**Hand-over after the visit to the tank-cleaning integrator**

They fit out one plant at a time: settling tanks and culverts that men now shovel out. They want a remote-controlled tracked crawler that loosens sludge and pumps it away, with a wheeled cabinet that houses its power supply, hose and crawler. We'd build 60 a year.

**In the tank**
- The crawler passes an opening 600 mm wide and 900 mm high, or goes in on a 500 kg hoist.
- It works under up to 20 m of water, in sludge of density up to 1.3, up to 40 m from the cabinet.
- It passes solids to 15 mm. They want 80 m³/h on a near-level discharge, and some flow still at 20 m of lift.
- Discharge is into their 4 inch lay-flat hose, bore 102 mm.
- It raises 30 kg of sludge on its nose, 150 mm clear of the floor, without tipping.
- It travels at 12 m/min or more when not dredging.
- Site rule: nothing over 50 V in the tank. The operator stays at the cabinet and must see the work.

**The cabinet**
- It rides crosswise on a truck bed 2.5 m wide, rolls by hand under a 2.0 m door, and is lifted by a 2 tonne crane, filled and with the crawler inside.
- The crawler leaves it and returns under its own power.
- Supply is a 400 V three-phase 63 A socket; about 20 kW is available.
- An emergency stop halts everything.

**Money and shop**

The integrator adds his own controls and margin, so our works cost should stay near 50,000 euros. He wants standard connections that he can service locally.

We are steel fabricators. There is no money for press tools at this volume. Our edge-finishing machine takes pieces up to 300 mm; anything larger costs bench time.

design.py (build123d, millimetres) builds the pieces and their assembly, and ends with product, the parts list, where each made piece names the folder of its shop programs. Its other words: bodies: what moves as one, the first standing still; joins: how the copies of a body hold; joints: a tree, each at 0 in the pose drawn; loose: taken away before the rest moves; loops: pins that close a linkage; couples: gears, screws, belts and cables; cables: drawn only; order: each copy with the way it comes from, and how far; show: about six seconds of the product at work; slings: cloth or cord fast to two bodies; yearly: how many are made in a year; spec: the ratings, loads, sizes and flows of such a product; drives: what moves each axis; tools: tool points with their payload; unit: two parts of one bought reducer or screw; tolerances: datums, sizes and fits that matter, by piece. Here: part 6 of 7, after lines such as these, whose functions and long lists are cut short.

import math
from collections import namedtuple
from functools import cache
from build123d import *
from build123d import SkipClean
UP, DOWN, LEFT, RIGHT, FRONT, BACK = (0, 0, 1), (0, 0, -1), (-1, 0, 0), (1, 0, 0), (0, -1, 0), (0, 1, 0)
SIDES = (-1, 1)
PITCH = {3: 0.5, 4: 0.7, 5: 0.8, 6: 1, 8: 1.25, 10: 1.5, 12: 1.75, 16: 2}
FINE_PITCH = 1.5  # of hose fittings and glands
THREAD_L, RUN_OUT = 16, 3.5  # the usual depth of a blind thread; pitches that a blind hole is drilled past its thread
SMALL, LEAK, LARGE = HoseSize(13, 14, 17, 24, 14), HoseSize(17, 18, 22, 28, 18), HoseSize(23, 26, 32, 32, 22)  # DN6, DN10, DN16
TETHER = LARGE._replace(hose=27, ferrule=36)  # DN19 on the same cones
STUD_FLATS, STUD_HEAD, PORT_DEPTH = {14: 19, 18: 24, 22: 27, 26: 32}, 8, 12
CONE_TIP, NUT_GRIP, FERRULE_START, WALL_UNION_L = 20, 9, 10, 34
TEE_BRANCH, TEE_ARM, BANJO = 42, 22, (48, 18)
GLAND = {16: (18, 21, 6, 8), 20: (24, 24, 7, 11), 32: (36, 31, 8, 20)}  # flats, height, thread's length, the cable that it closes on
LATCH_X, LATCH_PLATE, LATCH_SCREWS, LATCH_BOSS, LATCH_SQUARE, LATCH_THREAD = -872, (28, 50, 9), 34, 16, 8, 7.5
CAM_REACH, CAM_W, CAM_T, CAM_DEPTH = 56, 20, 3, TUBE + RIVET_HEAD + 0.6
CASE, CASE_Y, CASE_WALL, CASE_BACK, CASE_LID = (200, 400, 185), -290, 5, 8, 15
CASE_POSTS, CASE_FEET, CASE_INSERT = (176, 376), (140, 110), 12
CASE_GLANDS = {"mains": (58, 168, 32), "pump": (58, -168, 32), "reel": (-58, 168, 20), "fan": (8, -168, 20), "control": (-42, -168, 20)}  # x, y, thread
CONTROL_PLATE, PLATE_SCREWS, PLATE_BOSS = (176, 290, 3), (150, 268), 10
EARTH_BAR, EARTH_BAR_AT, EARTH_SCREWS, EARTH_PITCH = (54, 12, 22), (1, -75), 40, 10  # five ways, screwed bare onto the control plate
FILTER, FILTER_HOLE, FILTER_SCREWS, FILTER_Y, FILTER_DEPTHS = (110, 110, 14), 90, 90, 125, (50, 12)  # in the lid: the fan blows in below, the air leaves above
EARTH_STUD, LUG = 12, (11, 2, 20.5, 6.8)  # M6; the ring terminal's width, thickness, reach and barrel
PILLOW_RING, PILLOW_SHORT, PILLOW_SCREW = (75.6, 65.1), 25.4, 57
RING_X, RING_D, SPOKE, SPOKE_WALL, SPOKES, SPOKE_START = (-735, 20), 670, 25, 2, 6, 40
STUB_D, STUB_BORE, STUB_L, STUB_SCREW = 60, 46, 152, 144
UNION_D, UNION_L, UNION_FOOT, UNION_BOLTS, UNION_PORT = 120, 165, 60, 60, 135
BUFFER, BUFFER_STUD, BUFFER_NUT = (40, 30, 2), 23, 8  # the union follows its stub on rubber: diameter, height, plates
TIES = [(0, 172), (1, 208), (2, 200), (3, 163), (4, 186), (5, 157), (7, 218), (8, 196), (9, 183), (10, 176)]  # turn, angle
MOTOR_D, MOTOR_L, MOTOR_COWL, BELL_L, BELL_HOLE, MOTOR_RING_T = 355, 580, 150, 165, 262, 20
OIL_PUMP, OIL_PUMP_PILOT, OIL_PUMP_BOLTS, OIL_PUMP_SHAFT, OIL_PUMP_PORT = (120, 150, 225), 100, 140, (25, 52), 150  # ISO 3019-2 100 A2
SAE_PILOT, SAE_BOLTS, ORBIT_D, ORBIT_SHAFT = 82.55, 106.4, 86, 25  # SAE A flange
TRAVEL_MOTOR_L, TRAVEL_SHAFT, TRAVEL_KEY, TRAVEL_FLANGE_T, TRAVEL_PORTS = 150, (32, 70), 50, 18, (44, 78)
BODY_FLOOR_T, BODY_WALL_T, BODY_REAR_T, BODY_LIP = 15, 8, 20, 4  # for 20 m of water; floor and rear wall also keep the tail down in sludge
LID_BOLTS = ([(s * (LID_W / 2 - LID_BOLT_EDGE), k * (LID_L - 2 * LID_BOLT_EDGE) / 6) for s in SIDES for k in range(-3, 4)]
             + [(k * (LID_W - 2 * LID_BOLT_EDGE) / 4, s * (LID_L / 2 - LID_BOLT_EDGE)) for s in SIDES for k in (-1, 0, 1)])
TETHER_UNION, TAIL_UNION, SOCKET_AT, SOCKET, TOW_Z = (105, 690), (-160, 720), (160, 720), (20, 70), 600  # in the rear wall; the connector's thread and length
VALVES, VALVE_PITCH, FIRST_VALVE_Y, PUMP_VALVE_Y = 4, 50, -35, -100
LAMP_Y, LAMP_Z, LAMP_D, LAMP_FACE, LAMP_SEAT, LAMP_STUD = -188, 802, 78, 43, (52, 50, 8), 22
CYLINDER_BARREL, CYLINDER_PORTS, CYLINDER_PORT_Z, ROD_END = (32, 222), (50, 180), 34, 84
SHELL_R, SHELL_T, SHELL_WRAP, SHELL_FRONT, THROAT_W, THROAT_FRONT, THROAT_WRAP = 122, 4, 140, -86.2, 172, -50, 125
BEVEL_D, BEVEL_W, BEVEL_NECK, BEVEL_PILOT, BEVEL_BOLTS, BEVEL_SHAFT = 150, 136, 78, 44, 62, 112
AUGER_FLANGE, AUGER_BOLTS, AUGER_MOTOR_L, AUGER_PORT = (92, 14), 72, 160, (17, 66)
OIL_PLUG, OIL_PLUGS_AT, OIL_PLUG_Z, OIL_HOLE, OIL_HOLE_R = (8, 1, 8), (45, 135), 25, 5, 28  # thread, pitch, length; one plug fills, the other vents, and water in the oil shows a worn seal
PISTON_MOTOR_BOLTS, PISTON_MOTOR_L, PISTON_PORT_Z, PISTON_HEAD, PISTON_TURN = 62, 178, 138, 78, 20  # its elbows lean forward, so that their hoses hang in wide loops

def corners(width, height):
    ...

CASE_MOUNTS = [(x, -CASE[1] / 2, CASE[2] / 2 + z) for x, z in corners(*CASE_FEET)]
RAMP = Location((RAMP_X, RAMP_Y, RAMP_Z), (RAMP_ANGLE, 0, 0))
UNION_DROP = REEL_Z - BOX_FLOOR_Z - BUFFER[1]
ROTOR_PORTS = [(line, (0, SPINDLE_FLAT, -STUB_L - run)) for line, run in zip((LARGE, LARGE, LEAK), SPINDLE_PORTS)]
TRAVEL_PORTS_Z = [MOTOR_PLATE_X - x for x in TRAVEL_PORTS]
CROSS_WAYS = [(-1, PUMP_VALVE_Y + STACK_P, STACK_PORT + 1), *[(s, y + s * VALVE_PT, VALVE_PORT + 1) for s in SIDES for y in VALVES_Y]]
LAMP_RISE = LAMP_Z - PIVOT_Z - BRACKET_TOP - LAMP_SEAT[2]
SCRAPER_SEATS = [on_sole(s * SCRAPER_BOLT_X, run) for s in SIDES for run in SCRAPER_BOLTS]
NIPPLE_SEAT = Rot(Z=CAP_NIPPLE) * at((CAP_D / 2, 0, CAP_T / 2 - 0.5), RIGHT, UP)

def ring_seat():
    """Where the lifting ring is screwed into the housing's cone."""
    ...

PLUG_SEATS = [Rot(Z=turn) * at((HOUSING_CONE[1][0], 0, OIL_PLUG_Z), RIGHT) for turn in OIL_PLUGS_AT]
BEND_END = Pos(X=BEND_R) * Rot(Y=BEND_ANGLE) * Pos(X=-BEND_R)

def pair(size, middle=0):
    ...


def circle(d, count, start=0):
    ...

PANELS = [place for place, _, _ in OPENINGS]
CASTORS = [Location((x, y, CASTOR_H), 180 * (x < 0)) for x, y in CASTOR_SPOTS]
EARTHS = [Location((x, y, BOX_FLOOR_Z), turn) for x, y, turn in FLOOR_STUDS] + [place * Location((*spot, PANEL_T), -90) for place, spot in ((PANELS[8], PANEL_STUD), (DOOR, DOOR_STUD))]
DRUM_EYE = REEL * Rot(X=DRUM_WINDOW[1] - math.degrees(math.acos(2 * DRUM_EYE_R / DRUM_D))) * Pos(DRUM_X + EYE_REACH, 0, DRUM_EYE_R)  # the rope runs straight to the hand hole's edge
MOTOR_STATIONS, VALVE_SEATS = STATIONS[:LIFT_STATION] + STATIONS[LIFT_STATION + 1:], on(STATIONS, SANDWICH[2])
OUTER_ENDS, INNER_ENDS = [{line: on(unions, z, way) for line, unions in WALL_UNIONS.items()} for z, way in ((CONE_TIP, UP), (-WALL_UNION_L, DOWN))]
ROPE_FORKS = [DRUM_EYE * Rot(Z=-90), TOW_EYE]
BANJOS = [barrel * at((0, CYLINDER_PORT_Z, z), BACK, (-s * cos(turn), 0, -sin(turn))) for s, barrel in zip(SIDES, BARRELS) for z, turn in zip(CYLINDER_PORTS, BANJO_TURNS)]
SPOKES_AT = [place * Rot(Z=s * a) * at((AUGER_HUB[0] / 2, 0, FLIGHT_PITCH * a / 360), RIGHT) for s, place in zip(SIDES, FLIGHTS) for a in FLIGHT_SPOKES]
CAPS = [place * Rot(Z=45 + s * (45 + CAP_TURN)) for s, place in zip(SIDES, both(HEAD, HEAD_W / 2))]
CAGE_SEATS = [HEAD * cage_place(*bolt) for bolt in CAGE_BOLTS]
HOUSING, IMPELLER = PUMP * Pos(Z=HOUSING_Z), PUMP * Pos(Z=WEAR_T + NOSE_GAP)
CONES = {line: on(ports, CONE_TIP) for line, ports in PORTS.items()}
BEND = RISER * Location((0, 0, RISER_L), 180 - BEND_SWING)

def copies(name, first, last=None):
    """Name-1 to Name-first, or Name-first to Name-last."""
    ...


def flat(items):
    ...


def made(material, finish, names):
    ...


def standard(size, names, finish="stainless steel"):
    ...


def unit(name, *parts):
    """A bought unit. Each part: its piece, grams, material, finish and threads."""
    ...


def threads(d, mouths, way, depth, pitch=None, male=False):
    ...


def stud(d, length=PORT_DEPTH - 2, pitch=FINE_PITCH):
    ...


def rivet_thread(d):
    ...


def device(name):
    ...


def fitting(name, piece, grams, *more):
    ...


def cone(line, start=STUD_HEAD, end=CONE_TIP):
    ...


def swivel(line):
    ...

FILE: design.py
FILTER_THREADS = threads(5, [(x, y, 0) for x, y in corners(FILTER_SCREWS, FILTER_SCREWS)], UP, 10)
GREY, ORANGE, YELLOW, PUMP_YELLOW, RED, BLUE, BLACK = "#3f4a5c paint", "#e8900f paint", "#eda012 paint", "#d8bb2a paint", "#c41420 paint", "#14509c paint", "#17181a paint"
CAMERA_ORANGE, COOLER_ORANGE, MOTOR_GREY, SILVER, ZINC = "#f0622d paint", "#d9500f paint", "#3c4440 paint", "#a9abad paint", "zinc steel"
STEEL, S355, TOUGH, SHEET, STAINLESS, IRON, ALLOY = "mild steel S235", "structural steel S355", "alloy steel 42CrMo4", "steel DC01", "stainless steel 304", "cast iron", "aluminium 6061-T6"

PIECES = {
    **made(STEEL, GREY, "Hinge post, Corner post, Base rail, Top rail, Rail sleeve, Cross rail, Centre post, Mid rail, Door post, Knee brace, Knee plate, Cooler bearer, Lifting lug, Castor pad, Panel tab, Weld boss, "
                        "Box floor, Power floor, Roof, Roof beam, Beam plate, Ramp side, Ramp rung, Ramp eye, Reel ring, Reel spoke, Reel disc, Reel drum, Hollow stub, Pillow pad, Torque pad, Tank pad, Hose duct"),
    **made(S355, GREY, "Drive stub"),
    "Rope eye": {"folder": "ramp_eye", "material": STEEL, "finish": GREY},
    **made(SHEET, GREY, "Cable tray"),
    **made(SHEET, BLACK, "Box side"),
    **made(SHEET, ORANGE, "Grille panel, Upper panel, Lower panel, End panel, Panel rib, Switch panel, Door"),
    **made(STEEL, BLUE, "Tank shell, Tank front, Tank end, Tank baffle, Tank top, Tank foot, Motor ring, Drain boss, Hatch ring, Hatch cover"),
    **made(STEEL, YELLOW, "Inner beam side, Outer beam side, Beam top, Beam end, Bulkhead, Motor plate, Cross tube, Body stand, Guard standoff, Left guard, Right guard, Body side, Body front, Body rear, Hoist ear, Front ear, Tail cheek, "
                          "Tail bar, Board boss, Lamp seat, Hinge bracket, Pin boss, Head side, Head shell, Heel cover, Scraper tab, Head deck, Chamber side, Chamber floor, Arm plate, Arm nose, Pivot sleeve, Mount cheek, "
                          "Mount front, Mount top, Cage strip, Cage bar, Cage, Camera post, Auger hub, Left flight, Right flight, Flight spoke, Riser foot, Riser, Hose tail"),
    **made(S355, YELLOW, "Body floor, Lid rim, Lid, Scraper"),
    **made(STEEL, BLACK, "Fork leg, Fork bridge"),
    **made(S355, BLACK, "Sprocket"),
    **made(TOUGH, BLACK, "Sprocket hub"),
    **made("steel C45", BLACK, "Idler, Roller"),
    **made("steel C45", ZINC, "Wheel axle, Bracket pin, Rod pin"),
    **made(TOUGH, "blackened steel", "Auger coupling"),
    **made("steel C45", "blackened steel", "Pump coupling"),
    **made(STEEL, ZINC, "Latch cam, Keeper washer, Stub washer, Control plate, Ramp sleeve, Bearing spacer, Pump tube, Gallery tube"),
    **made("phosphor bronze", "phosphor bronze", "Pivot bush"),
    **made("rubber NBR", "black rubber", "Lid gasket, Hatch gasket"),
    **made("aluminium 7075-T6", "aluminium", "Manifold"),
    **made("FR4", "green plastic", "Valve board"),
    **made(STAINLESS, "stainless steel", "Bearing cap, Seal plate"),
    **made(ALLOY, CAMERA_ORANGE, "Camera housing, Camera bezel"),
    **made(STEEL, CAMERA_ORANGE, "Camera base, Camera yoke"),
    **made("wear steel 450 HB", PUMP_YELLOW, "Wear plate"),
    **made(IRON, PUMP_YELLOW, "Volute, Bearing housing"),
    **made("stainless steel 420", "stainless steel", "Pump shaft"),
    **made("stainless steel 316", "stainless steel", "Impeller"),

    **standard("ISO7380 M5x8", "Latch screw"), **standard("ISO7380 M5x10", "Cam screw, thread lock; Device screw; Earth bar screw"), **standard("ISO7380 M5x12", "Hinge screw; Filter screw"), **standard("ISO7380 M5x16", "Post screw"),
    **standard("ISO7380 M6x12", "Plate screw"), **standard("ISO7380 M8x10", "Panel screw"), **standard("ISO7380 M8x12", "Roof screw; Guard screw, thread lock"),
    **standard("ISO4762 M6x10", "Clip screw, thread lock"), **standard("ISO4017 M6x16", "Clip bolt"),
    **standard("ISO4017 M6x20", "Cooler bolt; Lid bolt"), **standard("ISO4017 M8x12", "Union bolt"), **standard("ISO4017 M8x14", "Cage bolt, thread lock; Case bolt"),
    **standard("ISO4017 M8x16", "Fitting bolt; Keeper screw, thread lock"), **standard("ISO4017 M8x20", "Cap bolt, thread lock; Hatch bolt"), **standard("ISO10642 M8x14", "Scraper screw, thread lock"),
    **standard("ISO4017 M10x16", "Castor bolt"), **standard("ISO4017 M10x20", "Tank bolt; Axle bolt, thread lock"), **standard("ISO4017 M12x30", "Oil pump bolt"), **standard("ISO4017 M12x40", "Rope bolt"),
    **standard("ISO4017 M10x65", "Beam bolt"), **standard("ISO4017 M12x60", "Ramp bolt"), **standard("ISO4017 M12x110", "Tension bolt, thread lock"), **standard("ISO4017 M16x45", "Pillow bolt; Gear bolt"), **standard("ISO4017 M16x50", "Motor bolt"),
    **standard("ISO4762 M3x8", "Board screw"), **standard("ISO4762 M4x8", "Module screw"), **standard("ISO4762 M5x16", "Bezel screw"), **standard("ISO4762 M5x90", "Valve screw"),
    **standard("ISO4762 M6x100", "Stack screw"), **standard("ISO4762 M6x30", "Case screw"),
    **standard("ISO4762 M6x12", "Tilt screw, thread lock"), **standard("ISO4762 M8x20", "Gearbox screw, thread lock"), **standard("ISO4762 M8x25", "Auger motor screw; Pump screw"),
    **standard("ISO4762 M8x55", "Cross bolt", ZINC),  # class 12.9
    **standard("ISO4762 M8x80", "Manifold screw"), **standard("ISO4762 M10x20", "Yoke screw, thread lock"), **standard("ISO4762 M10x35", "Volute screw"), **standard("ISO4762 M12x30", "Travel motor screw"),
    **standard("ISO10642 M5x20", "Seal screw, thread lock"), **standard("ISO4026 M6x8", "Union screw, thread lock"), **standard("ISO4026 M10x10", "Ring screw"),
    **standard("ISO4032 M12", "Tension nut"), **standard("ISO7040 M5", "Hinge nut"), **standard("ISO7040 M6", "Earth nut; Clip nut"), **standard("ISO7040 M8", "Cross nut; Lamp nut"), **standard("ISO7040 M12", "Ramp nut; Rope nut"),
    **standard("ISO7089 M8", "Floor washer; Cage washer; Earth washer; Lamp washer"), **standard("ISO7089 M10", "Beam washer; Tank washer; Idler washer"), **standard("ISO7089 M12", "Ramp washer"),
    **standard("ISO7089 M16", "Pillow washer; Motor washer; Gear washer"),
    **standard("BEARING 6204", "Wheel inner ring; Wheel outer ring", "steel"), **standard("BEARING 6205", "Shaft inner ring; Shaft outer ring", "steel"),
    **standard("ORING 52x2", "Motor seal", "black rubber"), **standard("ORING 62x2", "Oil room seal", "black rubber"),
    **standard("ORING 70x2", "Window seal", "black rubber"), **standard("ORING 96x2", "Volute seal", "black rubber"),

    **unit("blind rivet nut M5, reduced head, sheet 0.5-3, steel", ("Post rivet nut", 1.6, ZINC, ZINC, rivet_thread(5))),
    **unit("blind rivet nut M6, reduced head, sheet 0.5-3, steel", ("Cooler rivet nut", 3.4, ZINC, ZINC, rivet_thread(6))),
    "Wheel circlip": {"bought": "shaft circlip DIN 471 20 x 1.2, groove 19 x 1.3", "grams": 1.3, "material": "spring steel", "finish": "blackened steel", "flexible": True},
    **unit("grease nipple M6, DIN 71412 A, straight", ("Grease nipple", 3.1, ZINC, ZINC, stud(6, 5.5, PITCH[6]))),
    **unit("grease nipple M6, DIN 71412 B, 45 degrees", ("Angled nipple", 6.1, ZINC, ZINC, stud(6, 5.5, PITCH[6]))),
    **unit("weld stud M6 x 12, ISO 13918 PT, steel 4.8, copper plated", ("Earth stud", 2.3, STEEL, "copper", threads(6, [(0, 0, 2)], UP, EARTH_STUD - 2, male=True))),
    **unit("bare ring terminal 10 mm2, M6", ("Earth lug", 3.6, "copper, tinned", "tin")),
    **unit("chequer plate 3 mm, sheared to 1060 x 1130, two corners notched", ("Bay floor", 29200, STEEL, "#66748a paint")),
    **unit("chequer plate 3 mm, sheared to 1096 x 675", ("Ramp deck", 18000, STEEL, GREY)),
    **unit("short-link chain 5 mm, zinc plated, with a snap hook at each end", ("Ramp chain", 320, "steel chain", ZINC)),
    **unit("heavy swivel castor 125 mm with brake, polyurethane on iron, 550 kg", ("Castor plate", 800, STEEL, ZINC), ("Castor fork", 550, STEEL, GREY), ("Castor wheel", 1300, IRON, "#4a4d52 paint")),
    **unit("cabinet hinge 44 x 40, die-cast zinc", ("Post leaf", 30, "zinc", BLACK), ("Door leaf", 25, "zinc", BLACK)),
    **unit("quarter-turn handle latch with stops, detent and key lock", ("Latch body", 60, "zinc", "chrome", threads(5, [(0, y, 0) for y in pair(LATCH_SCREWS / 2)], DOWN, LATCH_THREAD)),
           ("Latch handle", 150, "zinc", "chrome", threads(5, [(0, 0, CAM_DEPTH + CAM_T - 0.2)], DOWN, 11.8))),
    **unit("die-cast aluminium enclosure 200 x 400 x 185, unpainted",
           ("Switch case", 4600, "aluminium A380", "aluminium", threads(6, [(x, y, CASE[2]) for x, y in corners(*CASE_POSTS)], DOWN, THREAD_L),
            threads(6, [(x, y, CASE_BACK + PLATE_BOSS) for x, y in corners(*PLATE_SCREWS)], DOWN, PLATE_BOSS), threads(8, CASE_MOUNTS, BACK, CASE_INSERT),
            [threads(thread, [(x, y, 0)], UP, CASE_BACK, FINE_PITCH) for x, y, thread in CASE_GLANDS.values()])),
    **unit("die-cast aluminium enclosure lid 200 x 400 with foamed gasket and two fan cut-outs", ("Case lid", 1050, "aluminium A380", "aluminium")),
    **unit("filter fan 24 V 3 W, 35 m3/h through both mats, IP54", ("Filter fan", 300, "ABS V0", "light grey plastic", FILTER_THREADS)),
    **unit("outlet louvre with filter mat, IP54", ("Outlet filter", 110, "ABS V0", "light grey plastic", FILTER_THREADS)),
    **unit("protective earth terminal bar, brass, 5 ways to 16 mm2", ("Earth bar", 105, "brass C360", "brass", threads(5, [(x, 0, 0) for x in pair(EARTH_SCREWS / 2)], UP, 10))),
    **unit("rubber grommet for a 60 mm hole, 60 x 56, 3 mm panel", ("Grommet", 8, "rubber NBR", "black rubber")),
    **unit("rubber edge trim for 1.5 mm sheet, 250 long", ("Edge trim", 8, "rubber NBR", "black rubber")),
    **unit("motor circuit breaker 400 V 50 A with earth-leakage trip", ("Breaker", 600, "PA6", "light grey plastic", device("breaker"))),
    **unit("circuit breaker 400 V 6 A, three poles", ("Branch breaker", 360, "PA6", "light grey plastic", device("branch breaker"))),
    **unit("soft starter with contactor, overload relay and phase-sequence trip 400 V 18.5 kW, coil 24 V", ("Pump contactor", 1300, "PA6", "dark grey plastic", device("pump contactor"))),
    **unit("reversing contactor 400 V 9 A with overload relay and brake output, coil 24 V", ("Reel contactor", 650, "PA6", "dark grey plastic", device("reel contactor"))),
    **unit("power supply 400 V to 24 V 10 A 240 W, isolated, short-circuit proof", ("Power supply", 1000, ALLOY, "aluminium", device("supply"))),
    **unit("radio remote receiver 24 V with handset, RS-485 and safety relay, IP66", ("Radio receiver", 400, "ABS", "yellow plastic", device("receiver"))),
    **unit("video monitor 7 inch, 24 V 8 W, twisted-pair input, IP66", ("Monitor", 600, "ABS", "black plastic", device("monitor"))),
    **unit("emergency stop station, 2 NC, IP65", ("Stop button", 220, "PC", "red plastic", device("stop"))),
    **unit("enclosed isolator switch 400 V 63 A, IP65", ("Isolator", 480, "PC", "light grey plastic", device("isolator"))),
    **unit("wall inlet IEC 60309 400 V 63 A, 3P+N+E, IP67", ("Mains inlet", 750, "PA6", "red plastic", device("inlet"))),
    **unit("key 10 x 8 x 100, round ends", ("Reel key", 61, "steel C45", "steel")),
    **unit("key 6 x 6 x 20, round ends", ("Pump key", 5, "steel C45", "steel")),
    **unit("hose line 50 m, wound: two oil hoses DN19 to EN 857 2SC, drain hose DN10, control cable 2 x 4 mm2 with two pairs, and wire rope 6 mm",
           ("Tether", 95000, "rubber hose in a woven fabric sleeve", "#161618 rubber")),
    **unit("swaged fork terminal for wire rope 6 mm, pin 12, 20 kN", ("Rope fork", 130, "stainless steel 316", "stainless steel")),
    **unit("rubber-lined P-clip 10 mm, 15 wide, M6, stainless", ("Cable clip", 8, STAINLESS, "black rubber")),
    **unit("rubber-lined P-clip 30 mm, 15 wide, M6, stainless", ("Hose clip", 18, STAINLESS, "black rubber")),
    **unit("cable tie 5 x 300, white nylon", *[(name, 1.6, "PA6", "white plastic") for name in ("Rail tie", "Tray tie")]),
    **unit("cable tie 5 x 250, white nylon", ("Tether tie", 1.2, "PA6", "white plastic")),
    **unit("pillow block bearing P212 for a 60 mm shaft", ("Pillow block", 3900, IRON, GREY),
           ("Pillow ring", 800, "bearing steel 100Cr6", "steel", threads(10, [(0, STUB_D / 2, PILLOW_SCREW)], BACK, (PILLOW_RING[0] - STUB_D) / 2))),
    **unit("worm gear motor size 90, 400 V 0.75 kW, 140:1, with spring brake, torque limiter 450 N m and rubber-bushed torque arm", ("Reel gear motor", 30000, "aluminium A380", MOTOR_GREY),
           ("Reel gear output", 1500, "steel C45", "steel")),
    **unit("oil-resistant anti-vibration mount 40 x 30, nbr, M8 stud and tapped hole", ("Buffer foot", 22, STEEL, ZINC, threads(8, [(0, 0, 0)], UP, BUFFER_NUT)), ("Buffer rubber", 37, "rubber NBR", "black rubber"),
           ("Buffer top", 28, STEEL, ZINC, threads(8, [(0, 0, BUFFER[1])], UP, BUFFER_STUD, male=True))),
    **unit("hose reel rotary union, 3 ways, 20 MPa, with ported spindle and sealed slip ring 6 x 10 A",
           ("Rotary union", 11000, "steel C45", ZINC, threads(8, [(-UNION_FOOT, y, -UNION_DROP) for y in pair(UNION_BOLTS / 2)], UP, BUFFER_STUD + 2)),
           ("Union rotor", 5800, "steel C45", "steel", [threads(line.port, [port], FRONT, PORT_DEPTH, FINE_PITCH) for line, port in ROTOR_PORTS])),
    **unit("three-phase motor IEC 180M B5, 400 V 18.5 kW, 1470 rpm", ("Main motor", 167500, IRON, MOTOR_GREY), ("Main motor shaft", 7500, "steel C45", "steel")),
    **unit("bell housing 350 for pump flange 100 A2, with tank gasket", ("Bell housing", 6000, "aluminium A356", "aluminium", threads(12, [(x, 0, -BELL_L) for x in pair(OIL_PUMP_BOLTS / 2)], UP, 15))),
    **unit("jaw coupling 48 / 25, 265 N m", ("Jaw coupling", 3900, IRON, "blackened steel")),
    **unit("variable piston pump 50 cm3, cut-off 16 MPa, power limit set to 17 kW, with suction strainer", ("Oil pump", 21000, IRON, MOTOR_GREY), ("Oil pump shaft", 800, "steel C45", "steel")),
    **unit("relief valve block 18 MPa with pressure gauge, drop pipe, gasket and unloading valve, coil 24 V 0.8 A", ("Relief block", 4400, "steel C45", ZINC)),
    **unit("filler breather with dipstick and gasket", ("Filler cap", 350, "PA6", "red plastic")),
    **unit("oil level and temperature switch 24 V, opens at 70 C, with gasket", ("Tank switch", 350, ALLOY, "aluminium")),
    **unit("tank-top return filter 100 L/min, 10 um, with gasket", ("Return filter", 2200, "aluminium A380", "aluminium")),
    **unit("air-oil cooler 100 L/min with fan motor 400 V 180 W", ("Cooler shroud", 5000, SHEET, COOLER_ORANGE), ("Cooler core", 9000, ALLOY, COOLER_ORANGE), ("Fan motor", 3000, STEEL, BLACK), ("Fan rotor", 1100, STEEL, BLACK)),
    **unit("cassette mud seal 20 x 47 x 10 with hardened sleeve, nbr, 0.3 MPa", ("Wheel seal", 28, "rubber NBR", "black rubber"), ("Wheel seal sleeve", 24, STAINLESS, "stainless steel")),
    **unit("cassette mud seal 25 x 52 x 10 with hardened sleeve, nbr, 0.3 MPa", ("Auger seal", 32, "rubber NBR", "black rubber"), ("Auger seal sleeve", 28, STAINLESS, "stainless steel")),
    **unit("orbital hydraulic motor 250 cm3, 16 MPa, SAE A, shaft 32", ("Travel motor", 7300, IRON, BLACK, threads(SMALL.port, [(ORBIT_D / 2 + 1, 0, z) for z in TRAVEL_PORTS_Z], LEFT, PORT_DEPTH, FINE_PITCH)),
           ("Travel shaft", 920, "steel C45", "steel", threads(8, [(0, 0, -TRAVEL_SHAFT[1])], UP, 18))),
    **unit("rubber track 148 x 60 x 33, steel cord", ("Track", 9000, "rubber", "#26272a rubber")),
    **unit("brass cable gland M16 x 1.5, cable 5 to 9 mm, IP68", ("Small gland", 25, "brass C360", "nickel", stud(16, GLAND[16][2]))),
    **unit("brass cable gland M20 x 1.5, cable 7 to 13 mm, IP68", ("Medium gland", 50, "brass C360", "nickel", stud(20, GLAND[20][2]))),
    **unit("brass cable gland M32 x 1.5, cable 14 to 21 mm, IP68", ("Large gland", 130, "brass C360", "nickel", stud(32, GLAND[32][2]))),
    **unit("underwater bulkhead connector M20 x 1.5 with moulded plug, 6 poles 10 A, 30 bar", ("Tether connector", 190, "brass C360", "black rubber", stud(SOCKET[0], BODY_REAR_T))),
    **unit("pressure-compensated flow regulator, sandwich plate ISO 4401 size 05, 120 L/min, set to 57", ("Flow regulator", 3000, IRON, BLACK)),
    **unit("solenoid valve 4/2, 160 L/min, A and B to tank at rest, ISO 4401 size 05, coil 24 V 1.5 A", ("Pump valve", 4300, IRON, BLACK)),
    **unit("proportional valve 4/3, all ports shut at rest, ISO 4401 size 03, coils 24 V 1.2 A", ("Valve", 2000, IRON, BLACK)),
    **unit("proportional valve 4/3, A and B to tank at rest, ISO 4401 size 03, coils 24 V 1.2 A", ("Lift valve", 2000, IRON, BLACK)),
    **unit("cross-port reliefs on A and B, set to 13 MPa, sandwich plate ISO 4401 size 03", ("Relief plate", 1400, IRON, BLACK)),
    **unit("pilot-operated checks on A and B, 31.5 MPa, sandwich plate ISO 4401 size 03", ("Check plate", 1100, IRON, BLACK)),
    **unit("screw plug M22 x 1.5 with seal", *[(name, 70, STEEL, ZINC, stud(LARGE.port)) for name in ("Gallery plug", "Drain plug")]),
    **fitting("screw plug M14 x 1.5 with seal", "Cross plug", 30, stud(SMALL.port)),
    **fitting("union nut 18L, M26 x 1.5, with cutting ring", "Tube nut", 65, swivel(LARGE)),
    **fitting("stud adaptor 8L, M14 x 1.5, with seal", "Small adaptor", 35, stud(SMALL.port), cone(SMALL)),
    **fitting("stud adaptor 12L, M18 x 1.5, with seal", "Leak adaptor", 58, stud(LEAK.port), cone(LEAK)),
    **fitting("stud adaptor 18L, M22 x 1.5, with seal", "Large adaptor", 85, stud(LARGE.port), cone(LARGE)),
    **fitting("bulkhead union 8L, M14 x 1.5, with bonded seal", "Small wall union", 55, stud(SMALL.thread, WALL_UNION_L), cone(SMALL)),
    **fitting("bulkhead union 12L, M18 x 1.5, with bonded seal", "Leak wall union", 90, stud(LEAK.thread, WALL_UNION_L), cone(LEAK)),
    **fitting("bulkhead union 18L, M26 x 1.5, with bonded seal", "Large wall union", 185, stud(LARGE.thread, WALL_UNION_L), cone(LARGE)),
    **fitting("swaged hose end DN6 with swivel nut M14 x 1.5", "Small hose end", 55, swivel(SMALL)),
    **fitting("swaged hose end DN10 with swivel nut M18 x 1.5", "Leak hose end", 95, swivel(LEAK)),
    **fitting("swaged hose end DN16 with swivel nut M26 x 1.5", "Large hose end", 190, swivel(LARGE)),
    **fitting("swaged hose end DN19 with swivel nut M26 x 1.5", "Tether hose end", 230, swivel(TETHER)),
    **fitting("swaged hose elbow DN6 with swivel nut M14 x 1.5", "Small hose elbow", 70, swivel(SMALL)),
    **fitting("swaged hose elbow DN10 with swivel nut M18 x 1.5", "Drain elbow", 120, swivel(LEAK)),
    **fitting("swaged hose elbow DN16 with swivel nut M26 x 1.5", "Large hose elbow", 240, swivel(LARGE)),
    **fitting("swaged long-drop hose elbow DN10 with swivel nut M18 x 1.5", "Drum leak elbow", 200, swivel(LEAK)),
    **fitting("swaged long-drop hose elbow DN19 with swivel nut M26 x 1.5", "Drum elbow", 440, swivel(TETHER)),
    **fitting("run tee 8L with swivel nut M14 x 1.5", "Hose tee", 95, swivel(SMALL), cone(SMALL, TEE_BRANCH + SMALL.flats / 2, TEE_BRANCH + TEE_ARM),
              threads(SMALL.thread, [(SMALL.flats / 2, 0, TEE_BRANCH)], RIGHT, TEE_ARM - SMALL.flats / 2, FINE_PITCH, True)),
    **fitting("swaged banjo DN6 with hollow bolt M14 x 1.5", "Banjo", 130, stud(SMALL.port)),
    **unit("swivel lifting ring M8, 300 kg", ("Pump ring", 50, TOUGH, ZINC, stud(8, 10, PITCH[8]))),
    **unit("underwater LED lamp 24 V 9 W, IP68", ("Lamp", 600, "stainless steel 316", "stainless steel", threads(8, [(0, -LAMP_RISE, 0)], FRONT, LAMP_STUD, male=True)), ("Lamp glass", 25, "glass", "clear")),
    **unit("hydraulic cylinder 40 / 22, stroke 90, 16 MPa", ("Cylinder barrel", 2000, STEEL, RED, threads(SMALL.port, [(0, CYLINDER_PORT_Z, z) for z in CYLINDER_PORTS], FRONT, PORT_DEPTH - 1, FINE_PITCH)),
           ("Cylinder rod", 750, "steel C45", "chrome"), ("Rod eye", 400, STEEL, RED)),
    **unit("sealed bevel gearbox 1:1, 300 N m, two outputs, input splined 1 inch 6B", ("Bevel gearbox", 4800, "aluminium A356", "aluminium", threads(8, [(x, y, SHELL_R) for x, y in circle(BEVEL_BOLTS, 4, 45)], DOWN, 14)),
           ("Bevel input", 1050, TOUGH, "steel"), ("Bevel output", 1600, TOUGH, "steel")),
    **unit("orbital hydraulic motor 160 cm3, 16 MPa, square flange, shaft splined 1 inch 6B", ("Auger motor", 6000, IRON, BLACK, threads(SMALL.port, [(ORBIT_D / 2 + 1, y, AUGER_PORT[1]) for y in pair(AUGER_PORT[0])], LEFT, PORT_DEPTH, FINE_PITCH)),
           ("Auger motor shaft", 600, "steel C45", "steel")),
    **unit("camera module 1080p, 24 V 2 W, wide lens", ("Camera module", 90, "ABS", "black plastic")),
    **unit("toughened glass disc 78 x 6", ("Camera window", 72, "glass", "clear")),
    **unit("double mechanical seal 25 mm for an oil chamber, silicon carbide, nbr", ("Seal head", 95, STAINLESS, "stainless steel"), ("Seal seat", 30, STAINLESS, "dark grey plastic")),
    **unit("taper screw plug DIN906 M8x1, stainless, hexagon socket 4", ("Oil plug", 2.5, STAINLESS, "stainless steel", stud(OIL_PLUG[0], OIL_PLUG[2], OIL_PLUG[1]))),
    **unit("axial piston hydraulic motor 23 cm3, 16 MPa, with case drain",
           ("Pump motor", 5400, IRON, SILVER, [threads(LARGE.port, [(s * (PISTON_HEAD / 2 + 1), 0, PISTON_PORT_Z)], (-s, 0, 0), PORT_DEPTH, FINE_PITCH) for s in SIDES], threads(LEAK.port, [(0, 0, PISTON_MOTOR_L)], DOWN, PORT_DEPTH, FINE_PITCH)),
           ("Pump motor shaft", 300, "steel C45", "steel")),
    **unit("grip pipe coupling clamp DN100, pull-proof, stainless band on rubber sleeve", ("Pipe clamp", 900, STAINLESS, "stainless steel")),
    **unit("welding bend 108 x 4, radius 125, 90 degrees", ("Pipe bend", 2050, STEEL, YELLOW)),
}


def joined(how, first, *others):
    return [[first, other, how] for other in flat(others)]


def welded(first, *others):
    return joined("weld", first, *others)


TAB_EDGES = [  # the posts and the rails round each opening
    (("Corner post-2", "Centre post-1"), ("Mid rail-1", "Top rail-1")), (("Centre post-2", "Corner post-3"), ("Mid rail-2", "Top rail-2")),
    (("Corner post-2", "Centre post-1"), ("Base rail-1", "Mid rail-1")), (("Centre post-2", "Corner post-3"), ("Base rail-2", "Mid rail-2")),
    *[(("Hinge post-1", "Corner post-1"), copies("Cross rail", k, k + 1)) for k in (1, 2)], *[(("Corner post-3", "Corner post-2"), copies("Cross rail", k, k + 1)) for k in (4, 5)],
    (("Corner post-1", "Door post-2"), ("Box floor-1", "Top rail-2")), (("Door post-2", "Door post-1"), ("Cross rail-13", []))]
# Before a weldment is painted, its seams, its open tube ends and the free edges of its plates are dressed by hand with a flap disc, to EDGE_BREAK at least.
JOINS = [
    *[join for k, left, right in ((1, "Hinge post-1", "Corner post-2"), (2, "Corner post-1", "Corner post-3")) for join in (
        *welded(f"Base rail-{k}", left, right, copies("Cross rail", 7, 12), f"Centre post-{k}", f"Castor pad-{k}", f"Castor pad-{k + 2}", "Bay floor-1"),
        *welded(f"Top rail-{k}", left, right, f"Centre post-{k}", f"Door post-{k}", f"Lifting lug-{k}", f"Lifting lug-{k + 2}", copies("Weld boss", k, 6)[::2], copies("Rail sleeve", 2 * k - 1, 2 * k)),
        *welded(left, copies("Cross rail", 3), f"Knee brace-{k}", f"Knee plate-{k}", f"Lifting lug-{k}"),
        *welded(right, copies("Cross rail", 4, 6), f"Mid rail-{k}", f"Lifting lug-{k + 2}"),
        *welded(f"Centre post-{k}", f"Mid rail-{k}", "Cross rail-14"),
        *welded(f"Door post-{k}", f"Knee brace-{k}", f"Knee plate-{k}", "Cross rail-13", "Box floor-1"),
        *welded(f"Knee plate-{k}", f"Knee brace-{k}", "Box floor-1"))],
    *[join for n, (posts, rails) in enumerate(TAB_EDGES) for k in range(4) for join in welded(f"Panel tab-{4 * n + k + 1}", posts[k // 2], rails[k % 2])],
    *welded("Panel tab-41", "Door post-1", "Box floor-1"),
    *welded("Cross rail-1", copies("Castor pad", 2)), *welded("Cross rail-4", copies("Castor pad", 3, 4)),
    *welded("Bay floor-1", copies("Cross rail", 7, 10)), *welded("Power floor-1", copies("Cross rail", 10, 12), copies("Tank pad", 4)),
    *welded("Mid rail-1", copies("Cooler bearer", 2)), *welded("Cross rail-13", "Pillow pad-1"), *welded("Cross rail-14", "Pillow pad-2", "Torque pad-1"), *joined("tie", "Cross rail-14", copies("Rail tie", 3)),
    *welded("Cable tray-1", "Top rail-2", "Centre post-2"), *joined("linked", "Cable tray-1", copies("Tray tie", 3)), *welded("Hose duct-1", copies("Cross rail", 8, 11), "Power floor-1"),
    *welded("Base rail-2", copies("Ramp eye", 2)), *welded("Corner post-1", "Ramp eye-3"), *welded("Centre post-2", "Ramp eye-4"), *welded("Roof beam-1", copies("Beam plate", 2)),
    *[[f"End panel-{k}", f"Panel rib-{k}", "weld"] for k in range(1, 5)],
    *[join for k in (1, 2) for join in (*welded(f"Ramp side-{k}", copies("Ramp rung", 3), "Ramp deck-1", f"Ramp eye-{k + 4}"), *joined("linked", f"Ramp chain-{k}", f"Ramp eye-{k + 2}", f"Ramp eye-{k + 4}"))],
    *welded("Ramp deck-1", copies("Ramp rung", 3)),
    *welded("Box floor-1", copies("Earth stud", 3)), *welded("Switch panel-1", "Earth stud-4"), *welded("Door-1", "Earth stud-5"),
    *joined("crimp", "Hinge post-1", copies("Post rivet nut", 4)), *[join for k in (1, 2) for join in joined("crimp", f"Cooler bearer-{k}", copies("Cooler rivet nut", 2 * k - 1, 2 * k))],
    *[join for k, stub in ((1, "Hollow stub-1"), (2, "Drive stub-1")) for spokes in [copies("Reel spoke", SPOKES * k - SPOKES + 1, SPOKES * k)] for join in (
        *welded(f"Reel disc-{k}", "Reel drum-1", stub, spokes), *welded(f"Reel ring-{k}", spokes))],
    ["Reel drum-1", "Tether-1", "linked"],  # wound on tight, with its inner end led through the drum
    *joined("tie", "Tether-1", copies("Tether tie", len(TIES))),
    *welded("Reel disc-1", "Rope eye-1"), *welded("Body rear-1", "Rope eye-2"), *[[f"Rope eye-{k}", f"Rope bolt-{k}", "linked"] for k in (1, 2)],
    *welded("Tank shell-1", "Tank front-1", "Tank end-1", "Tank baffle-1", "Tank top-1", copies("Tank foot", 2), "Drain boss-1"), *welded("Tank top-1", "Motor ring-1"),
    *[join for end in ("Tank front-1", "Tank end-1") for join in welded(end, "Tank baffle-1", "Tank top-1")], *welded("Tank front-1", "Hatch ring-1"),

    *[join for k in (1, 2) for brackets, arms in [(copies("Hinge bracket", 2 * k - 1, 2 * k), copies("Arm plate", 2 * k - 1, 2 * k))] for join in (
        *[join for across in ("Beam top", "Beam end", "Bulkhead") for join in welded(f"{across}-{k}", f"Inner beam side-{k}", f"Outer beam side-{k}")], *welded(f"Beam end-{k}", f"Beam top-{k}", f"Motor plate-{k}"),
        *welded(f"Inner beam side-{k}", copies("Cross tube", 2)), *welded(f"Outer beam side-{k}", copies("Guard standoff", 4 * k - 3, 4 * k)), *welded(f"Fork bridge-{k}", copies("Fork leg", 2 * k - 1, 2 * k)),
        *welded(f"Body stand-{k}", copies("Cross tube", 2), "Body floor-1"),
        *welded(f"Body side-{k}", "Body floor-1", "Body front-1", "Body rear-1", "Lid rim-1", f"Hoist ear-{k}", f"Hoist ear-{k + 2}"),
        *welded(f"Tail cheek-{k}", "Body rear-1", "Tail bar-1"), *welded(f"Lamp seat-{k}", brackets),
        *welded(f"Head side-{k}", "Head shell-1", f"Cage strip-{k}", "Cage bar-1", f"Heel cover-{k}", copies("Scraper tab", 2 * k - 1, 2 * k)), *welded(f"Heel cover-{k}", arms[k - 1]),
        *welded(f"Chamber side-{k}", "Head shell-1", "Head deck-1", "Chamber floor-1"),
        *welded(f"Arm nose-{k}", arms), *welded(f"Pivot sleeve-{k}", arms), *welded(f"Mount cheek-{k}", "Head deck-1", "Mount front-1", "Mount top-1"),
        [f"Pivot bush-{k}", f"Pivot sleeve-{k}", "press"], [f"Sprocket-{k}", f"Sprocket hub-{k}", "weld"],
        *[join for spoke in copies("Flight spoke", 4 * k - 3, 4 * k) for join in welded(spoke, f"Auger hub-{k}", ("Left flight-1", "Right flight-1")[k - 1])],
        *joined("press", f"Bearing cap-{k}", f"Shaft outer ring-{k}", f"Auger seal-{k}"), [f"Auger seal sleeve-{k}", f"Auger hub-{k}", "press"],
        [f"Shaft inner ring-{k}", f"Auger hub-{k}", "press"])],  # this ring is a push fit on its journal, so that the cap comes off by hand
    *[join for wall in ("Body front-1", "Body rear-1") for join in welded(wall, "Body floor-1", "Lid rim-1")],
    *welded("Body floor-1", copies("Weld boss", 7, 10)), *welded("Body side-2", copies("Board boss", 4)), *welded("Body front-1", copies("Hinge bracket", 4), "Front ear-1"),
    *[[f"Pin boss-{k}", f"Hinge bracket-{k}", "weld"] for k in range(1, 5)],
    *welded("Head shell-1", "Head deck-1", "Cage bar-1", copies("Arm plate", 4)), *welded("Head deck-1", "Chamber floor-1", "Mount front-1", "Camera post-1", copies("Arm plate", 2, 3)),
    *[join for k, wheel in enumerate(copies("Idler", 2) + copies("Roller", 6), 1) for join in (
        *joined("press", wheel, copies("Wheel outer ring", 2 * k - 1, 2 * k), copies("Wheel seal", 2 * k - 1, 2 * k)),
        *joined("press", f"Wheel axle-{k}", copies("Wheel inner ring", 2 * k - 1, 2 * k), copies("Wheel seal sleeve", 2 * k - 1, 2 * k)))],
    *[join for k, tube in enumerate(copies("Pump tube", 2) + copies("Gallery tube", 2), 1) for join in joined("crimp", tube, f"Tube nut-{k}", f"Tube nut-{k + 4}")],  # the cutting rings bite into the tube
    *joined("press", "Pump shaft-1", copies("Shaft inner ring", 3, 4)),
    ["Bearing housing-1", "Shaft outer ring-4", "press"],  # a push fit: it floats under the spacer, and rests on its balls
    ["Pump shaft-1", "Seal head-1", "press"], ["Bearing housing-1", "Seal seat-1", "press"], ["Seal plate-1", "Seal seat-2", "press"],  # they grip by their rubber bellows and cup
    *joined("clamp", "Pipe clamp-1", "Volute-1", "Riser foot-1"), *welded("Riser-1", "Riser foot-1", "Pipe bend-1"), *welded("Pipe bend-1", "Hose tail-1"),
]


def first(*names):
    return {"put": flat(names)}


def step(way, travel, *names):
    return {"put": flat(names), "from": [round(c, 4) for c in way], "travel": travel}


def led(moves, *names):
    """Goes in by several straight moves, which are listed from its place outward."""
    return {"put": flat(names), "path": [[round(c, 2) for c in move] for move in moves]}


def sided(travel, name, first=1, count=1, inward=False):
    """So many copies from the left, then as many from the right."""
    return [step(way, travel, copies(name, first + k * count, first + (k + 1) * count - 1)) for k, way in enumerate((RIGHT, LEFT) if inward else (LEFT, RIGHT))]


def group(name, *steps):
    return {"group": name, "steps": flat(steps)}


def members(*steps):
    return [name for item in flat(steps) for name in (members(item["steps"]) if "group" in item else item["put"]) if name[0] != "@"]


def way_of(place):
    return tuple(place.z_axis.direction)


def outward(k):
    return tuple(-PANELS[k].z_axis.direction)


def earthed(first, last):
    return [step(way_of(EARTHS[first - 1]), 20, copies(name, first, last)) for name in ("Earth washer", "Earth lug", "Earth nut")]


PANEL_NAMES = ["Grille panel-1", "Upper panel-1", *copies("Lower panel", 2), *[f"@end {k}" for k in range(1, 5)], "@switches"]

DOOR_STEPS = [first("Door-1"), step(BACK, 20, "Earth stud-5"), step(FRONT, 20, "Post leaf-1", "Door leaf-1"), step(FRONT, 20, "Post leaf-2", "Door leaf-2"), step(FRONT, 20, copies("Hinge screw", 4)), step(BACK, 20, copies("Hinge nut", 4)),
              step(FRONT, 70, "Latch body-1", "Latch handle-1"), step(BACK, 20, copies("Latch screw", 2)), earthed(5, 5)]
RAMP_STEPS = [first("Ramp side-1"), step(RIGHT, 40, copies("Ramp rung", 3)), step(RIGHT, 40, "Ramp side-2"), step(way_of(RAMP), 40, "Ramp deck-1"), sided(20, "Ramp eye", 5)]
REEL_STEPS = [first("Reel disc-1"), step(RIGHT, 30, "Rope eye-1"), step(RIGHT, 60, "Reel drum-1"), step(RIGHT, 30, "Reel disc-2"),
              step(LEFT, 30, "Hollow stub-1"), step(RIGHT, 30, "Drive stub-1"), sided(40, "Reel spoke", 1, SPOKES), sided(40, "Reel ring"),
              step(LEFT, 120, "Pillow block-1", "Pillow ring-1"), step(RIGHT, 240, "Pillow block-2", "Pillow ring-2"), step(UP, 30, copies("Ring screw", 2)), step(BACK, 30, "Reel key-1")]
CABINET_STEPS = [
    first("Base rail-1"), step(BACK, 60, copies("Cross rail", 7, 12)), step(BACK, 60, "Base rail-2"), step(LEFT, 60, "Hinge post-1", "Corner post-1"), step(RIGHT, 60, copies("Corner post", 2, 3)),
    step(LEFT, 60, copies("Cross rail", 2)), step(RIGHT, 60, copies("Cross rail", 4, 5)), step(DOWN, 30, copies("Castor pad", 4)), step(UP, 30, "Bay floor-1", "Power floor-1"),
    step(UP, 60, copies("Centre post", 2), copies("Tank pad", 4)), step(FRONT, 60, "Mid rail-1", "Knee brace-1"), step(BACK, 60, "Mid rail-2", "Knee brace-2"),
    step(UP, 100, copies("Door post", 2), copies("Cooler bearer", 2)), step(UP, 520, copies("Cross rail", 13, 14)), step(FRONT, 30, "Knee plate-1"), step(BACK, 30, "Knee plate-2"),
    step(UP, 540, "Box floor-1"), step(UP, 520, copies("Pillow pad", 2)), step(RIGHT, 30, "Torque pad-1"), step(UP, 60, copies("Top rail", 2)), step(UP, 60, "Cross rail-3", "Cross rail-6"),
    step(UP, 100, copies("Lifting lug", 4), copies("Weld boss", 6)), step(BACK, 40, copies("Ramp eye", 4)),
    step(DOWN, 100, "Hose duct-1"), step(FRONT, 60, copies("Rail sleeve", 2)), step(BACK, 60, copies("Rail sleeve", 3, 4)),
    [step(outward(k), 30, copies("Panel tab", 4 * k + 1, 4 * k + 4)) for k in range(len(PANELS))], step(FRONT, 40, "Panel tab-41"), led([(0, -20, 0), (0, 0, 120)], "Cable tray-1"), step(UP, 20, copies("Earth stud", 3)),
    step(FRONT, 20, copies("Post rivet nut", 4)), step(UP, 20, copies("Cooler rivet nut", 4)), earthed(1, 3), step(UP, 20, copies("Grommet", 4)),
    [led([(0, 0, rise), (0, s * 80, 0), (0, 0, -80)], f"{name}-{k}") for name, rise in (("Hose clip", 2), ("Clip bolt", 18)) for k, s in enumerate(SIDES, 1)], step(DOWN, 20, copies("Clip nut", 2)),
    [step(DOWN, 30, f"Castor plate-{k}", f"Castor fork-{k}", f"Castor wheel-{k}") for k in range(1, 5)],
    [led([(0, 0, -18), castor.y_axis.direction * s * 30, (0, 0, -120)], copies("Castor bolt", 4 * n + 1, 4 * n + 4)[k::2]) for n, castor in enumerate(CASTORS) for k, s in enumerate(SIDES)]]
DRUM_STEPS = [  # through the hand hole
    led([ROPE_FORKS[0].x_axis.direction * 40, (0, 0, 150)], "Rope fork-1"), led([Vector(way_of(DRUM_EYE)) * 42, (0, -30, 25), (0, 0, 130)], "Rope bolt-1"),
    led([Vector(way_of(DRUM_EYE)) * -21, (0, -65, 20), (25, 0, 0), (0, 0, 180)], "Rope nut-1"),
    step(UP, 180, copies("Large adaptor", 7, 8), "Leak adaptor-3"), step(UP, 180, copies("Drum elbow", 2), "Drum leak elbow-1")]
CASE_STEPS = [
    group("controls", first("Control plate-1"), step(FRONT, 20, "Breaker-1", "Pump contactor-1", "Reel contactor-1", "Branch breaker-1", "Power supply-1", "Earth bar-1"),
          step(BACK, 20, copies("Device screw", 10), copies("Earth bar screw", 2))),
    group("case lid", first("Case lid-1"), step(FRONT, 60, "Filter fan-1", "Outlet filter-1"), step(BACK, 60, copies("Filter screw", 8))),
    first("Switch case-1"), step(BACK, 20, copies("Large gland", 2), copies("Medium gland", 3)), step(FRONT, 190, "@controls"), step(FRONT, 190, copies("Plate screw", 4)),
    step(FRONT, 50, "@case lid"), step(FRONT, 35, copies("Case screw", 4))]
TANK_STEPS = [first("Tank shell-1"), step(UP, 380, "Tank baffle-1"), step(FRONT, 20, "Tank front-1"), step(FRONT, 20, "Hatch ring-1"), step(BACK, 20, "Tank end-1"), step(UP, 20, "Tank top-1"), step(DOWN, 20, copies("Tank foot", 2)),
              step(UP, 20, "Motor ring-1"), step(RIGHT, 20, "Drain boss-1"), step(RIGHT, 20, "Drain plug-1"), step(UP, 20, "Leak adaptor-2"), step(UP, 20, "Leak hose end-4"),
              step(UP, 310, "Relief block-1", "Filler cap-1", "Return filter-1", "Tank switch-1"), step(UP, 25, copies("Fitting bolt", 8))]
PUMP_SET_STEPS = [first("Main motor-1", "Main motor shaft-1"), step(DOWN, 90, "Jaw coupling-1"), step(DOWN, 180, "Bell housing-1"), step(DOWN, 60, "Oil pump-1", "Oil pump shaft-1"),
                  [led([(0, 0, -35), (s * 80, 0, 0)], f"Oil pump bolt-{k}") for k, s in enumerate(SIDES, 1)]]

WHEEL_NAMES = copies("Idler", 2) + copies("Roller", 6)
WHEEL_GROUPS = [group(f"wheel {k}", first(f"Wheel axle-{k}"), step(LEFT, 90, wheel), [step(way, 40, f"Wheel inner ring-{n}", f"Wheel outer ring-{n}") for n, way in ((2 * k - 1, LEFT), (2 * k, RIGHT))],
                      sided(30, "Wheel circlip", 2 * k - 1), [step(way, 30, f"Wheel seal-{n}", f"Wheel seal sleeve-{n}") for n, way in ((2 * k - 1, LEFT), (2 * k, RIGHT))])
                for k, wheel in enumerate(WHEEL_NAMES, 1)]
CHASSIS_STEPS = [
    first("Inner beam side-1"), step(RIGHT, 40, copies("Cross tube", 2)), step(RIGHT, 40, "Inner beam side-2"), sided(20, "Bulkhead"), sided(20, "Outer beam side"),
    step(UP, 20, copies("Beam top", 2)), step(BACK, 30, copies("Beam end", 2)), step(BACK, 30, copies("Motor plate", 2)),
    sided(30, "Guard standoff", 1, 4), step(UP, 30, copies("Body stand", 2)), step(UP, 30, "Body floor-1"), step(UP, 30, copies("Weld boss", 7, 10)), step(UP, 30, "Body front-1", "Body rear-1"), sided(30, "Body side"),
    step(LEFT, 20, copies("Board boss", 4)), step(UP, 30, "Lid rim-1"), step(LEFT, 40, "Hoist ear-1", "Hoist ear-3"), step(RIGHT, 40, "Hoist ear-2", "Hoist ear-4"), step(BACK, 60, copies("Tail cheek", 2), "Rope eye-2"), step(LEFT, 130, "Tail bar-1"),
    step(FRONT, 60, copies("Hinge bracket", 4), "Front ear-1"), step(FRONT, 60, copies("Pin boss", 4)), step(UP, 30, copies("Lamp seat", 2))]
TRAVEL_STEPS = [
    WHEEL_GROUPS, step(DOWN, 120, [f"@wheel {k}" for k in range(3, 9)]),
    [group(f"fork {k}", first(f"Fork bridge-{k}"), step(FRONT, 20, copies("Fork leg", 2 * k - 1, 2 * k)), step(FRONT, 230, f"Tension bolt, thread lock-{k}"),
           step(BACK, 70, f"Tension nut-{k}"), step(BACK, 60, f"Tension nut-{k + 2}")) for k in (1, 2)],
    step(FRONT, 270, "@fork 1", "@fork 2"), step(FRONT, 160, "@wheel 1", "@wheel 2"),
    step(LEFT, 10, copies("Idler washer", 4)[::2]), step(RIGHT, 10, copies("Idler washer", 4)[1::2]),
    step(LEFT, 25, copies("Axle bolt, thread lock", 16)[::2]), step(RIGHT, 25, copies("Axle bolt, thread lock", 16)[1::2]),
    [led([(-s * 6.5, 0, 0), (0, 200, 0)], f"Travel motor-{k}", f"Travel shaft-{k}") for k, s in enumerate(SIDES, 1)], sided(35, "Travel motor screw", 1, 2, inward=True),
    [[group(f"sprocket {k}", first(f"Sprocket hub-{k}"), step((-s, 0, 0), 30, f"Sprocket-{k}")), step((s, 0, 0), 60, f"@sprocket {k}")] for k, s in enumerate(SIDES, 1)],
    sided(20, "Stub washer"), sided(25, "Keeper screw, thread lock", 8), step(BACK, 20, copies("Banjo", 5, 8)), step(DOWN, 40, copies("Small wall union", 7, 10)), step(DOWN, 20, copies("Small hose end", 7, 10)),
    {"put": copies("Track", 2), "in_place": "wound"},  # levered over the wheels with the idlers run back
    step(LEFT, 40, "Left guard-1"), step(RIGHT, 40, "Right guard-1"), sided(20, "Guard screw, thread lock", 1, 4)]
TUBE_GROUPS = [group(f"tube {k}", first(tube), step(Vector(way_of(cone)) * -1, 20, f"Tube nut-{k}"), step(Vector(way_of(end)) * -1, 20, f"Tube nut-{k + 4}"))
               for k, (tube, cone, end) in enumerate(zip(copies("Pump tube", 2) + copies("Gallery tube", 2), CONES[LARGE], INNER_ENDS[LARGE]), 1)]
VALVE_STEPS = [
    step(LEFT, 20, "Valve board-1"), [led([(-100, 0, 0), (0, 0, 160)], name) for name in copies("Board screw", 4)], step(UP, 220, copies("Small hose end", 17, 20)),
    group("manifold", TUBE_GROUPS, first("Manifold-1"), step(FRONT, 20, copies("Gallery plug", 2)), step(LEFT, 20, copies("Cross plug", VALVES + 1)), step(RIGHT, 20, copies("Cross plug", VALVES + 2, len(CROSS_WAYS))),
          step(BACK, 20, copies("Large adaptor", 3, 4)), step(BACK, 20, "@tube 3", "@tube 4"),
          [[step(way, 20, f"Large adaptor-{k}", copies("Small adaptor", k, 8)[::2]), step(way, 20, f"@tube {k}", f"Small hose elbow-{k}", f"Hose tee-{k}", copies("Small hose end", 22 + k, 26)[::2]),
            step(way, 20, f"Small hose elbow-{k + 2}")] for k, way in ((1, LEFT), (2, RIGHT))], step(UP, 20, copies("Small hose end", 21, 22)),
          step(UP, 30, "Flow regulator-1", copies("Relief plate", len(MOTOR_STATIONS)), "Check plate-1"), step(UP, 90, "Pump valve-1", copies("Valve", len(MOTOR_STATIONS)), "Lift valve-1"),
          step(UP, 150, copies("Stack screw", 4), copies("Valve screw", 4 * VALVES))),
    step(UP, 260, "@manifold"), step(UP, 90, copies("Manifold screw", 4)),
    step(FRONT, 100, copies("Small gland", 3), copies("Small wall union", 6), "Leak wall union-1", copies("Large wall union", 2)), step(BACK, 40, "Leak wall union-2", copies("Large wall union", 3, 4), "Tether connector-1"),
    step(FRONT, 100, copies("Small hose end", 6), "Drain elbow-2", copies("Large hose end", 2)), step(BACK, 20, "Leak hose end-1", copies("Tether hose end", 2)),
    [led([(0, run, 0), (0, 0, 220)], names) for run, names in ((20, [copies("Small hose end", 11, 16), "Leak hose end-2"]), (-20, ["Leak hose end-3"]))],
    step(UP, 20, "Lid gasket-1"), step(UP, 20, "Lid-1"), step(UP, 25, copies("Lid bolt", len(LID_BOLTS))),
    led([(5, 0, 0), (0, 120, 0)], "Cable clip-1"), led([(28, 0, 0), (0, 120, 0)], "Clip screw, thread lock-1"),
    [step(UP, 30, f"Lamp-{k}", f"Lamp glass-{k}") for k in (1, 2)], step(DOWN, 200, copies("Lamp washer", 2)), step(DOWN, 200, copies("Lamp nut", 2)),
    step(BACK, 40, "Rope fork-2"), step(RIGHT, 45, "Rope bolt-2"), step(LEFT, 25, "Rope nut-2")]
AUGER_GROUP = group(
    "auger", first("Bevel gearbox-1", "Bevel input-1", "Bevel output-1"),
    [[group(f"screw {k}", first(f"Auger hub-{k}"), [step(way_of(SPOKES_AT[n - 1]), 30, f"Flight spoke-{n}") for n in range(4 * k - 3, 4 * k + 1)], step((s, 0, 0), 200, flight)),
      step((s, 0, 0), 60, f"@screw {k}"), step((0, s, 0), 60, f"Cross bolt-{k}"), step((0, -s, 0), 20, f"Cross nut-{k}")] for k, s, flight in ((1, -1, "Left flight-1"), (2, 1, "Right flight-1"))])
PUMP_GROUP = group(
    "pump", first("Bearing housing-1"),
    group("spindle", first("Pump shaft-1"), step(DOWN, 110, "Shaft inner ring-3", "Shaft outer ring-3"), step(UP, 60, "Shaft inner ring-4", "Shaft outer ring-4"), step(RIGHT, 20, "Pump key-2")),
    step(UP, 240, "@spindle"), step(DOWN, 90, "Seal seat-1"), step(DOWN, 80, "Seal head-1"), step(DOWN, 60, "Oil room seal-1"),
    group("seal plate", first("Seal plate-1"), step(UP, 20, "Seal seat-2")), step(DOWN, 60, "@seal plate"), step(DOWN, 60, copies("Seal screw, thread lock", 4)),
    [step(way_of(seat), 40, f"Oil plug-{k}") for k, seat in enumerate(PLUG_SEATS, 1)], step(RIGHT, 20, "Pump key-1"), step(UP, 80, "Pump coupling-1", "Bearing spacer-1"),
    step(UP, 20, "Motor seal-1"), step(UP, 50, "Pump motor-1", "Pump motor shaft-1"), [led([(0, 0, 30), (x, y, 0)], f"Pump screw-{k}") for k, (x, y) in enumerate(corners(80, 80), 5)],
    step(DOWN, 80, "Volute seal-1"), step(DOWN, 160, "Volute-1"), [led([(0, 0, 75), (x, y, 0)], f"Pump screw-{k}") for k, (x, y) in enumerate([(60, 80), (0, 100), (-100, 0), (-80, -60)], 1)],
    step(DOWN, 80, "Impeller-1"), step(DOWN, 40, "Keeper washer-7"), step(DOWN, 50, "Keeper screw, thread lock-7"), step(way_of(HOUSING * ring_seat()), 20, "Pump ring-1"),
    sided(20, "Large adaptor", 5), sided(20, "Large hose elbow"), step(UP, 20, "Leak adaptor-1"), step(UP, 20, "Drain elbow-1"))
HEAD_GROUP = group(
    "head", first("Head shell-1"), sided(20, "Head side"), step(way_of(SCRAPER_SEATS[0]), 20, copies("Scraper tab", 4)), step(FRONT, 40, "Cage bar-1"), step(FRONT, 40, copies("Cage strip", 2)),
    step(BACK, 60, copies("Chamber side", 2)), step(BACK, 220, "Chamber floor-1"), step(UP, 30, "Head deck-1"), step(UP, 100, copies("Arm plate", 4)), step(UP, 60, copies("Arm nose", 2)), sided(50, "Pivot sleeve"), sided(50, "Pivot bush"),
    step(FRONT, 20, copies("Grease nipple", 2)), step(BACK, 60, copies("Heel cover", 2)),
    step(UP, 30, copies("Mount cheek", 2), "Camera post-1"), step(UP, 70, "Mount front-1"), step(UP, 30, "Mount top-1"),
    AUGER_GROUP, led([(0, 0, -6), (0, -8, -29), (0, -19, -10), (0, 0, -260)], "@auger"), step(UP, 90, copies("Gearbox screw, thread lock", 4)),
    [[group(f"cap {k}", first(f"Bearing cap-{k}"), step((-s, 0, 0), 30, f"Shaft inner ring-{k}", f"Shaft outer ring-{k}"), step((-s, 0, 0), 20, f"Auger seal-{k}", f"Auger seal sleeve-{k}"),
            step(way_of(CAPS[k - 1] * NIPPLE_SEAT), 20, f"Angled nipple-{k}")), step((s, 0, 0), 40, f"@cap {k}")] for k, s in enumerate(SIDES, 1)],
    sided(25, "Cap bolt, thread lock", 1, 4), step(UP, 90, "Auger coupling-1"), step(UP, 60, "Auger motor-1", "Auger motor shaft-1"), step(UP, 30, copies("Auger motor screw", 4)),
    step(RIGHT, 20, copies("Small adaptor", 9, 10)), step(RIGHT, 20, copies("Small hose end", 27, 28)), [step(way_of(SCRAPER_SEATS[0]), 40, names) for names in ("Scraper-1", copies("Scraper screw, thread lock", 4))],
    PUMP_GROUP, step(UP, 30, "Wear plate-1"), step(UP, 60, "@pump"), step(UP, 40, copies("Volute screw", 4)), step(UP, 50, "Pipe clamp-1"),
    group("pipe", first("Riser foot-1"), step(UP, 20, "Riser-1"), step(way_of(BEND), 20, "Pipe bend-1"), step(way_of(BEND * BEND_END), 20, "Hose tail-1")), step(UP, 50, "@pipe"),
    step(FRONT, 60, "Cage-1"), [[step(way_of(seat), 20, f"Cage washer-{k}"), step(way_of(seat), 20, f"Cage bolt, thread lock-{k}")] for k, seat in enumerate(CAGE_SEATS, 1)])
CAMERA_STEPS = [
    group("camera", first("Camera housing-1"), step(BACK, 20, "Small gland-4"), step(FRONT, 80, "Camera module-1"), step(FRONT, 80, copies("Module screw", 2)), step(FRONT, 20, "Window seal-1"),
          step(FRONT, 20, "Camera window-1"), step(FRONT, 20, "Camera bezel-1"), step(FRONT, 25, copies("Bezel screw", 6))),
    step(UP, 20, "Camera base-1"), step(UP, 20, "Camera yoke-1"), step(UP, 30, "Yoke screw, thread lock-1"), step(UP, 80, "@camera"), step(LEFT, 16, "Tilt screw, thread lock-1"), step(RIGHT, 16, "Tilt screw, thread lock-2")]
ROBOT_GROUP = group(
    "robot", CHASSIS_STEPS, TRAVEL_STEPS, VALVE_STEPS, HEAD_GROUP, step(FRONT, 120, "@head"), sided(60, "Bracket pin"),
    [step(way_of(BANJOS[0]), 80, f"Cylinder barrel-{k}", f"Cylinder rod-{k}", f"Rod eye-{k}") for k in (1, 2)], sided(60, "Bracket pin", 3), sided(45, "Rod pin"),
    [[sided(10, "Keeper washer", k, inward=True), sided(20, "Keeper screw, thread lock", k, inward=True)] for k in (1, 3, 5)], [led([Vector(way_of(BANJOS[0])) * 30, (s * 150, 0, 0)], copies("Banjo", k, k + 1)) for k, s in ((1, -1), (3, 1))], CAMERA_STEPS)
ORDER = flat([
    group("frame", CABINET_STEPS), first("@frame"),
    group("tank", TANK_STEPS), step(RIGHT, 900, "@tank"), step(UP, 20, copies("Tank washer", 4)), step(UP, 25, copies("Tank bolt", 4)),
    group("reel", REEL_STEPS), step(UP, 820, "@reel"), step(UP, 20, copies("Pillow washer", 4)), step(UP, 55, copies("Pillow bolt", 4)),
    step(RIGHT, 160, "Reel gear motor-1", "Reel gear output-1"), step(RIGHT, 20, "Stub washer-3", "Gear washer-1"), step(RIGHT, 50, "Keeper screw, thread lock-10", "Gear bolt-1"),
    group("union", first("Rotary union-1", "Union rotor-1"), [step(DOWN, 30, f"Buffer foot-{k}", f"Buffer rubber-{k}", f"Buffer top-{k}") for k in (1, 2)]),
    step(LEFT, 600, "@union"), step(FRONT, 20, "Union screw, thread lock-1"), step(UP, 20, "Union screw, thread lock-2"), DRUM_STEPS,
    group("case", CASE_STEPS), step(UP, 520, "@case"), step(DOWN, 300, copies("Floor washer", 6)), step(DOWN, 300, copies("Union bolt", 2), copies("Case bolt", 4)),
    group("pump set", PUMP_SET_STEPS), step(UP, 1500, "@pump set"), step(FRONT, 20, "Hatch gasket-1"), step(FRONT, 20, "Hatch cover-1"), step(FRONT, 25, copies("Hatch bolt", 8)),
    [led([(0, 0, rise), (x, y, 0)], f"{name}-{k}") for name, rise in (("Motor washer", 2), ("Motor bolt", 51)) for k, (x, y) in enumerate(circle(120, 4, 45), 1)],
    step(UP, 680, "Cooler shroud-1", "Cooler core-1", "Fan motor-1", "Fan rotor-1"), step(UP, 25, copies("Cooler bolt", 4)),
    group("box side", first("Box side-1"), step(RIGHT, 20, "Edge trim-1")), step(UP, 560, "@box side"), step(RIGHT, 200, copies("Panel screw", 39, 40)),
    led([(60, 0, 0), (0, 300, 0)], "Panel screw-37"), led([(30, 0, 0), (0, 0, 200)], "Panel screw-38"), {"put": ["Tether-1"], "in_place": "wound"},
    {"put": copies("Tether tie", len(TIES)) + copies("Rail tie", 3) + copies("Tray tie", 3), "in_place": "tied"},
    group("beam", first("Roof beam-1"), step(FRONT, 20, "Beam plate-1"), step(BACK, 20, "Beam plate-2")), step(UP, 70, "@beam"),
    [step(way, 75, copies(name, k, k + 1)) for name in ("Beam washer", "Beam bolt") for k, way in ((1, FRONT), (3, BACK))], step(UP, 80, "Roof-1"), step(UP, 20, copies("Roof screw", 6)),
    group("door", DOOR_STEPS), step(FRONT, 70, "@door"), step(FRONT, 20, copies("Post screw", 4)), step(BACK, 20, "Latch cam-1"), step(BACK, 20, "Cam screw, thread lock-1"),
    group("ramp", RAMP_STEPS), step(BACK, 80, "@ramp"), sided(35, "Ramp sleeve", inward=True), sided(65, "Ramp bolt"), sided(25, "Ramp washer", inward=True), sided(25, "Ramp nut", inward=True),
    {"put": copies("Ramp chain", 2), "in_place": "threaded"},  # hooked into their eyes
    ROBOT_GROUP, step(FRONT, 1300, "@robot"),
    [group(f"end {k}", first(f"End panel-{k}"), step(way_of(PANELS[k + 3]), 30, f"Panel rib-{k}")) for k in range(1, 5)],
    group("switches", first("Switch panel-1"), step(FRONT, 20, "Earth stud-4"), step(BACK, 30, "Stop button-1", "Isolator-1", "Mains inlet-1", "Radio receiver-1", "Monitor-1"), step(FRONT, 20, copies("Device screw", 11, 20)), earthed(4, 4)),
    [[step(outward(k), 40, name), step(outward(k), 20, copies("Panel screw", 4 * k + 1, 4 * k + 4))] for k, name in enumerate(PANEL_NAMES)]])
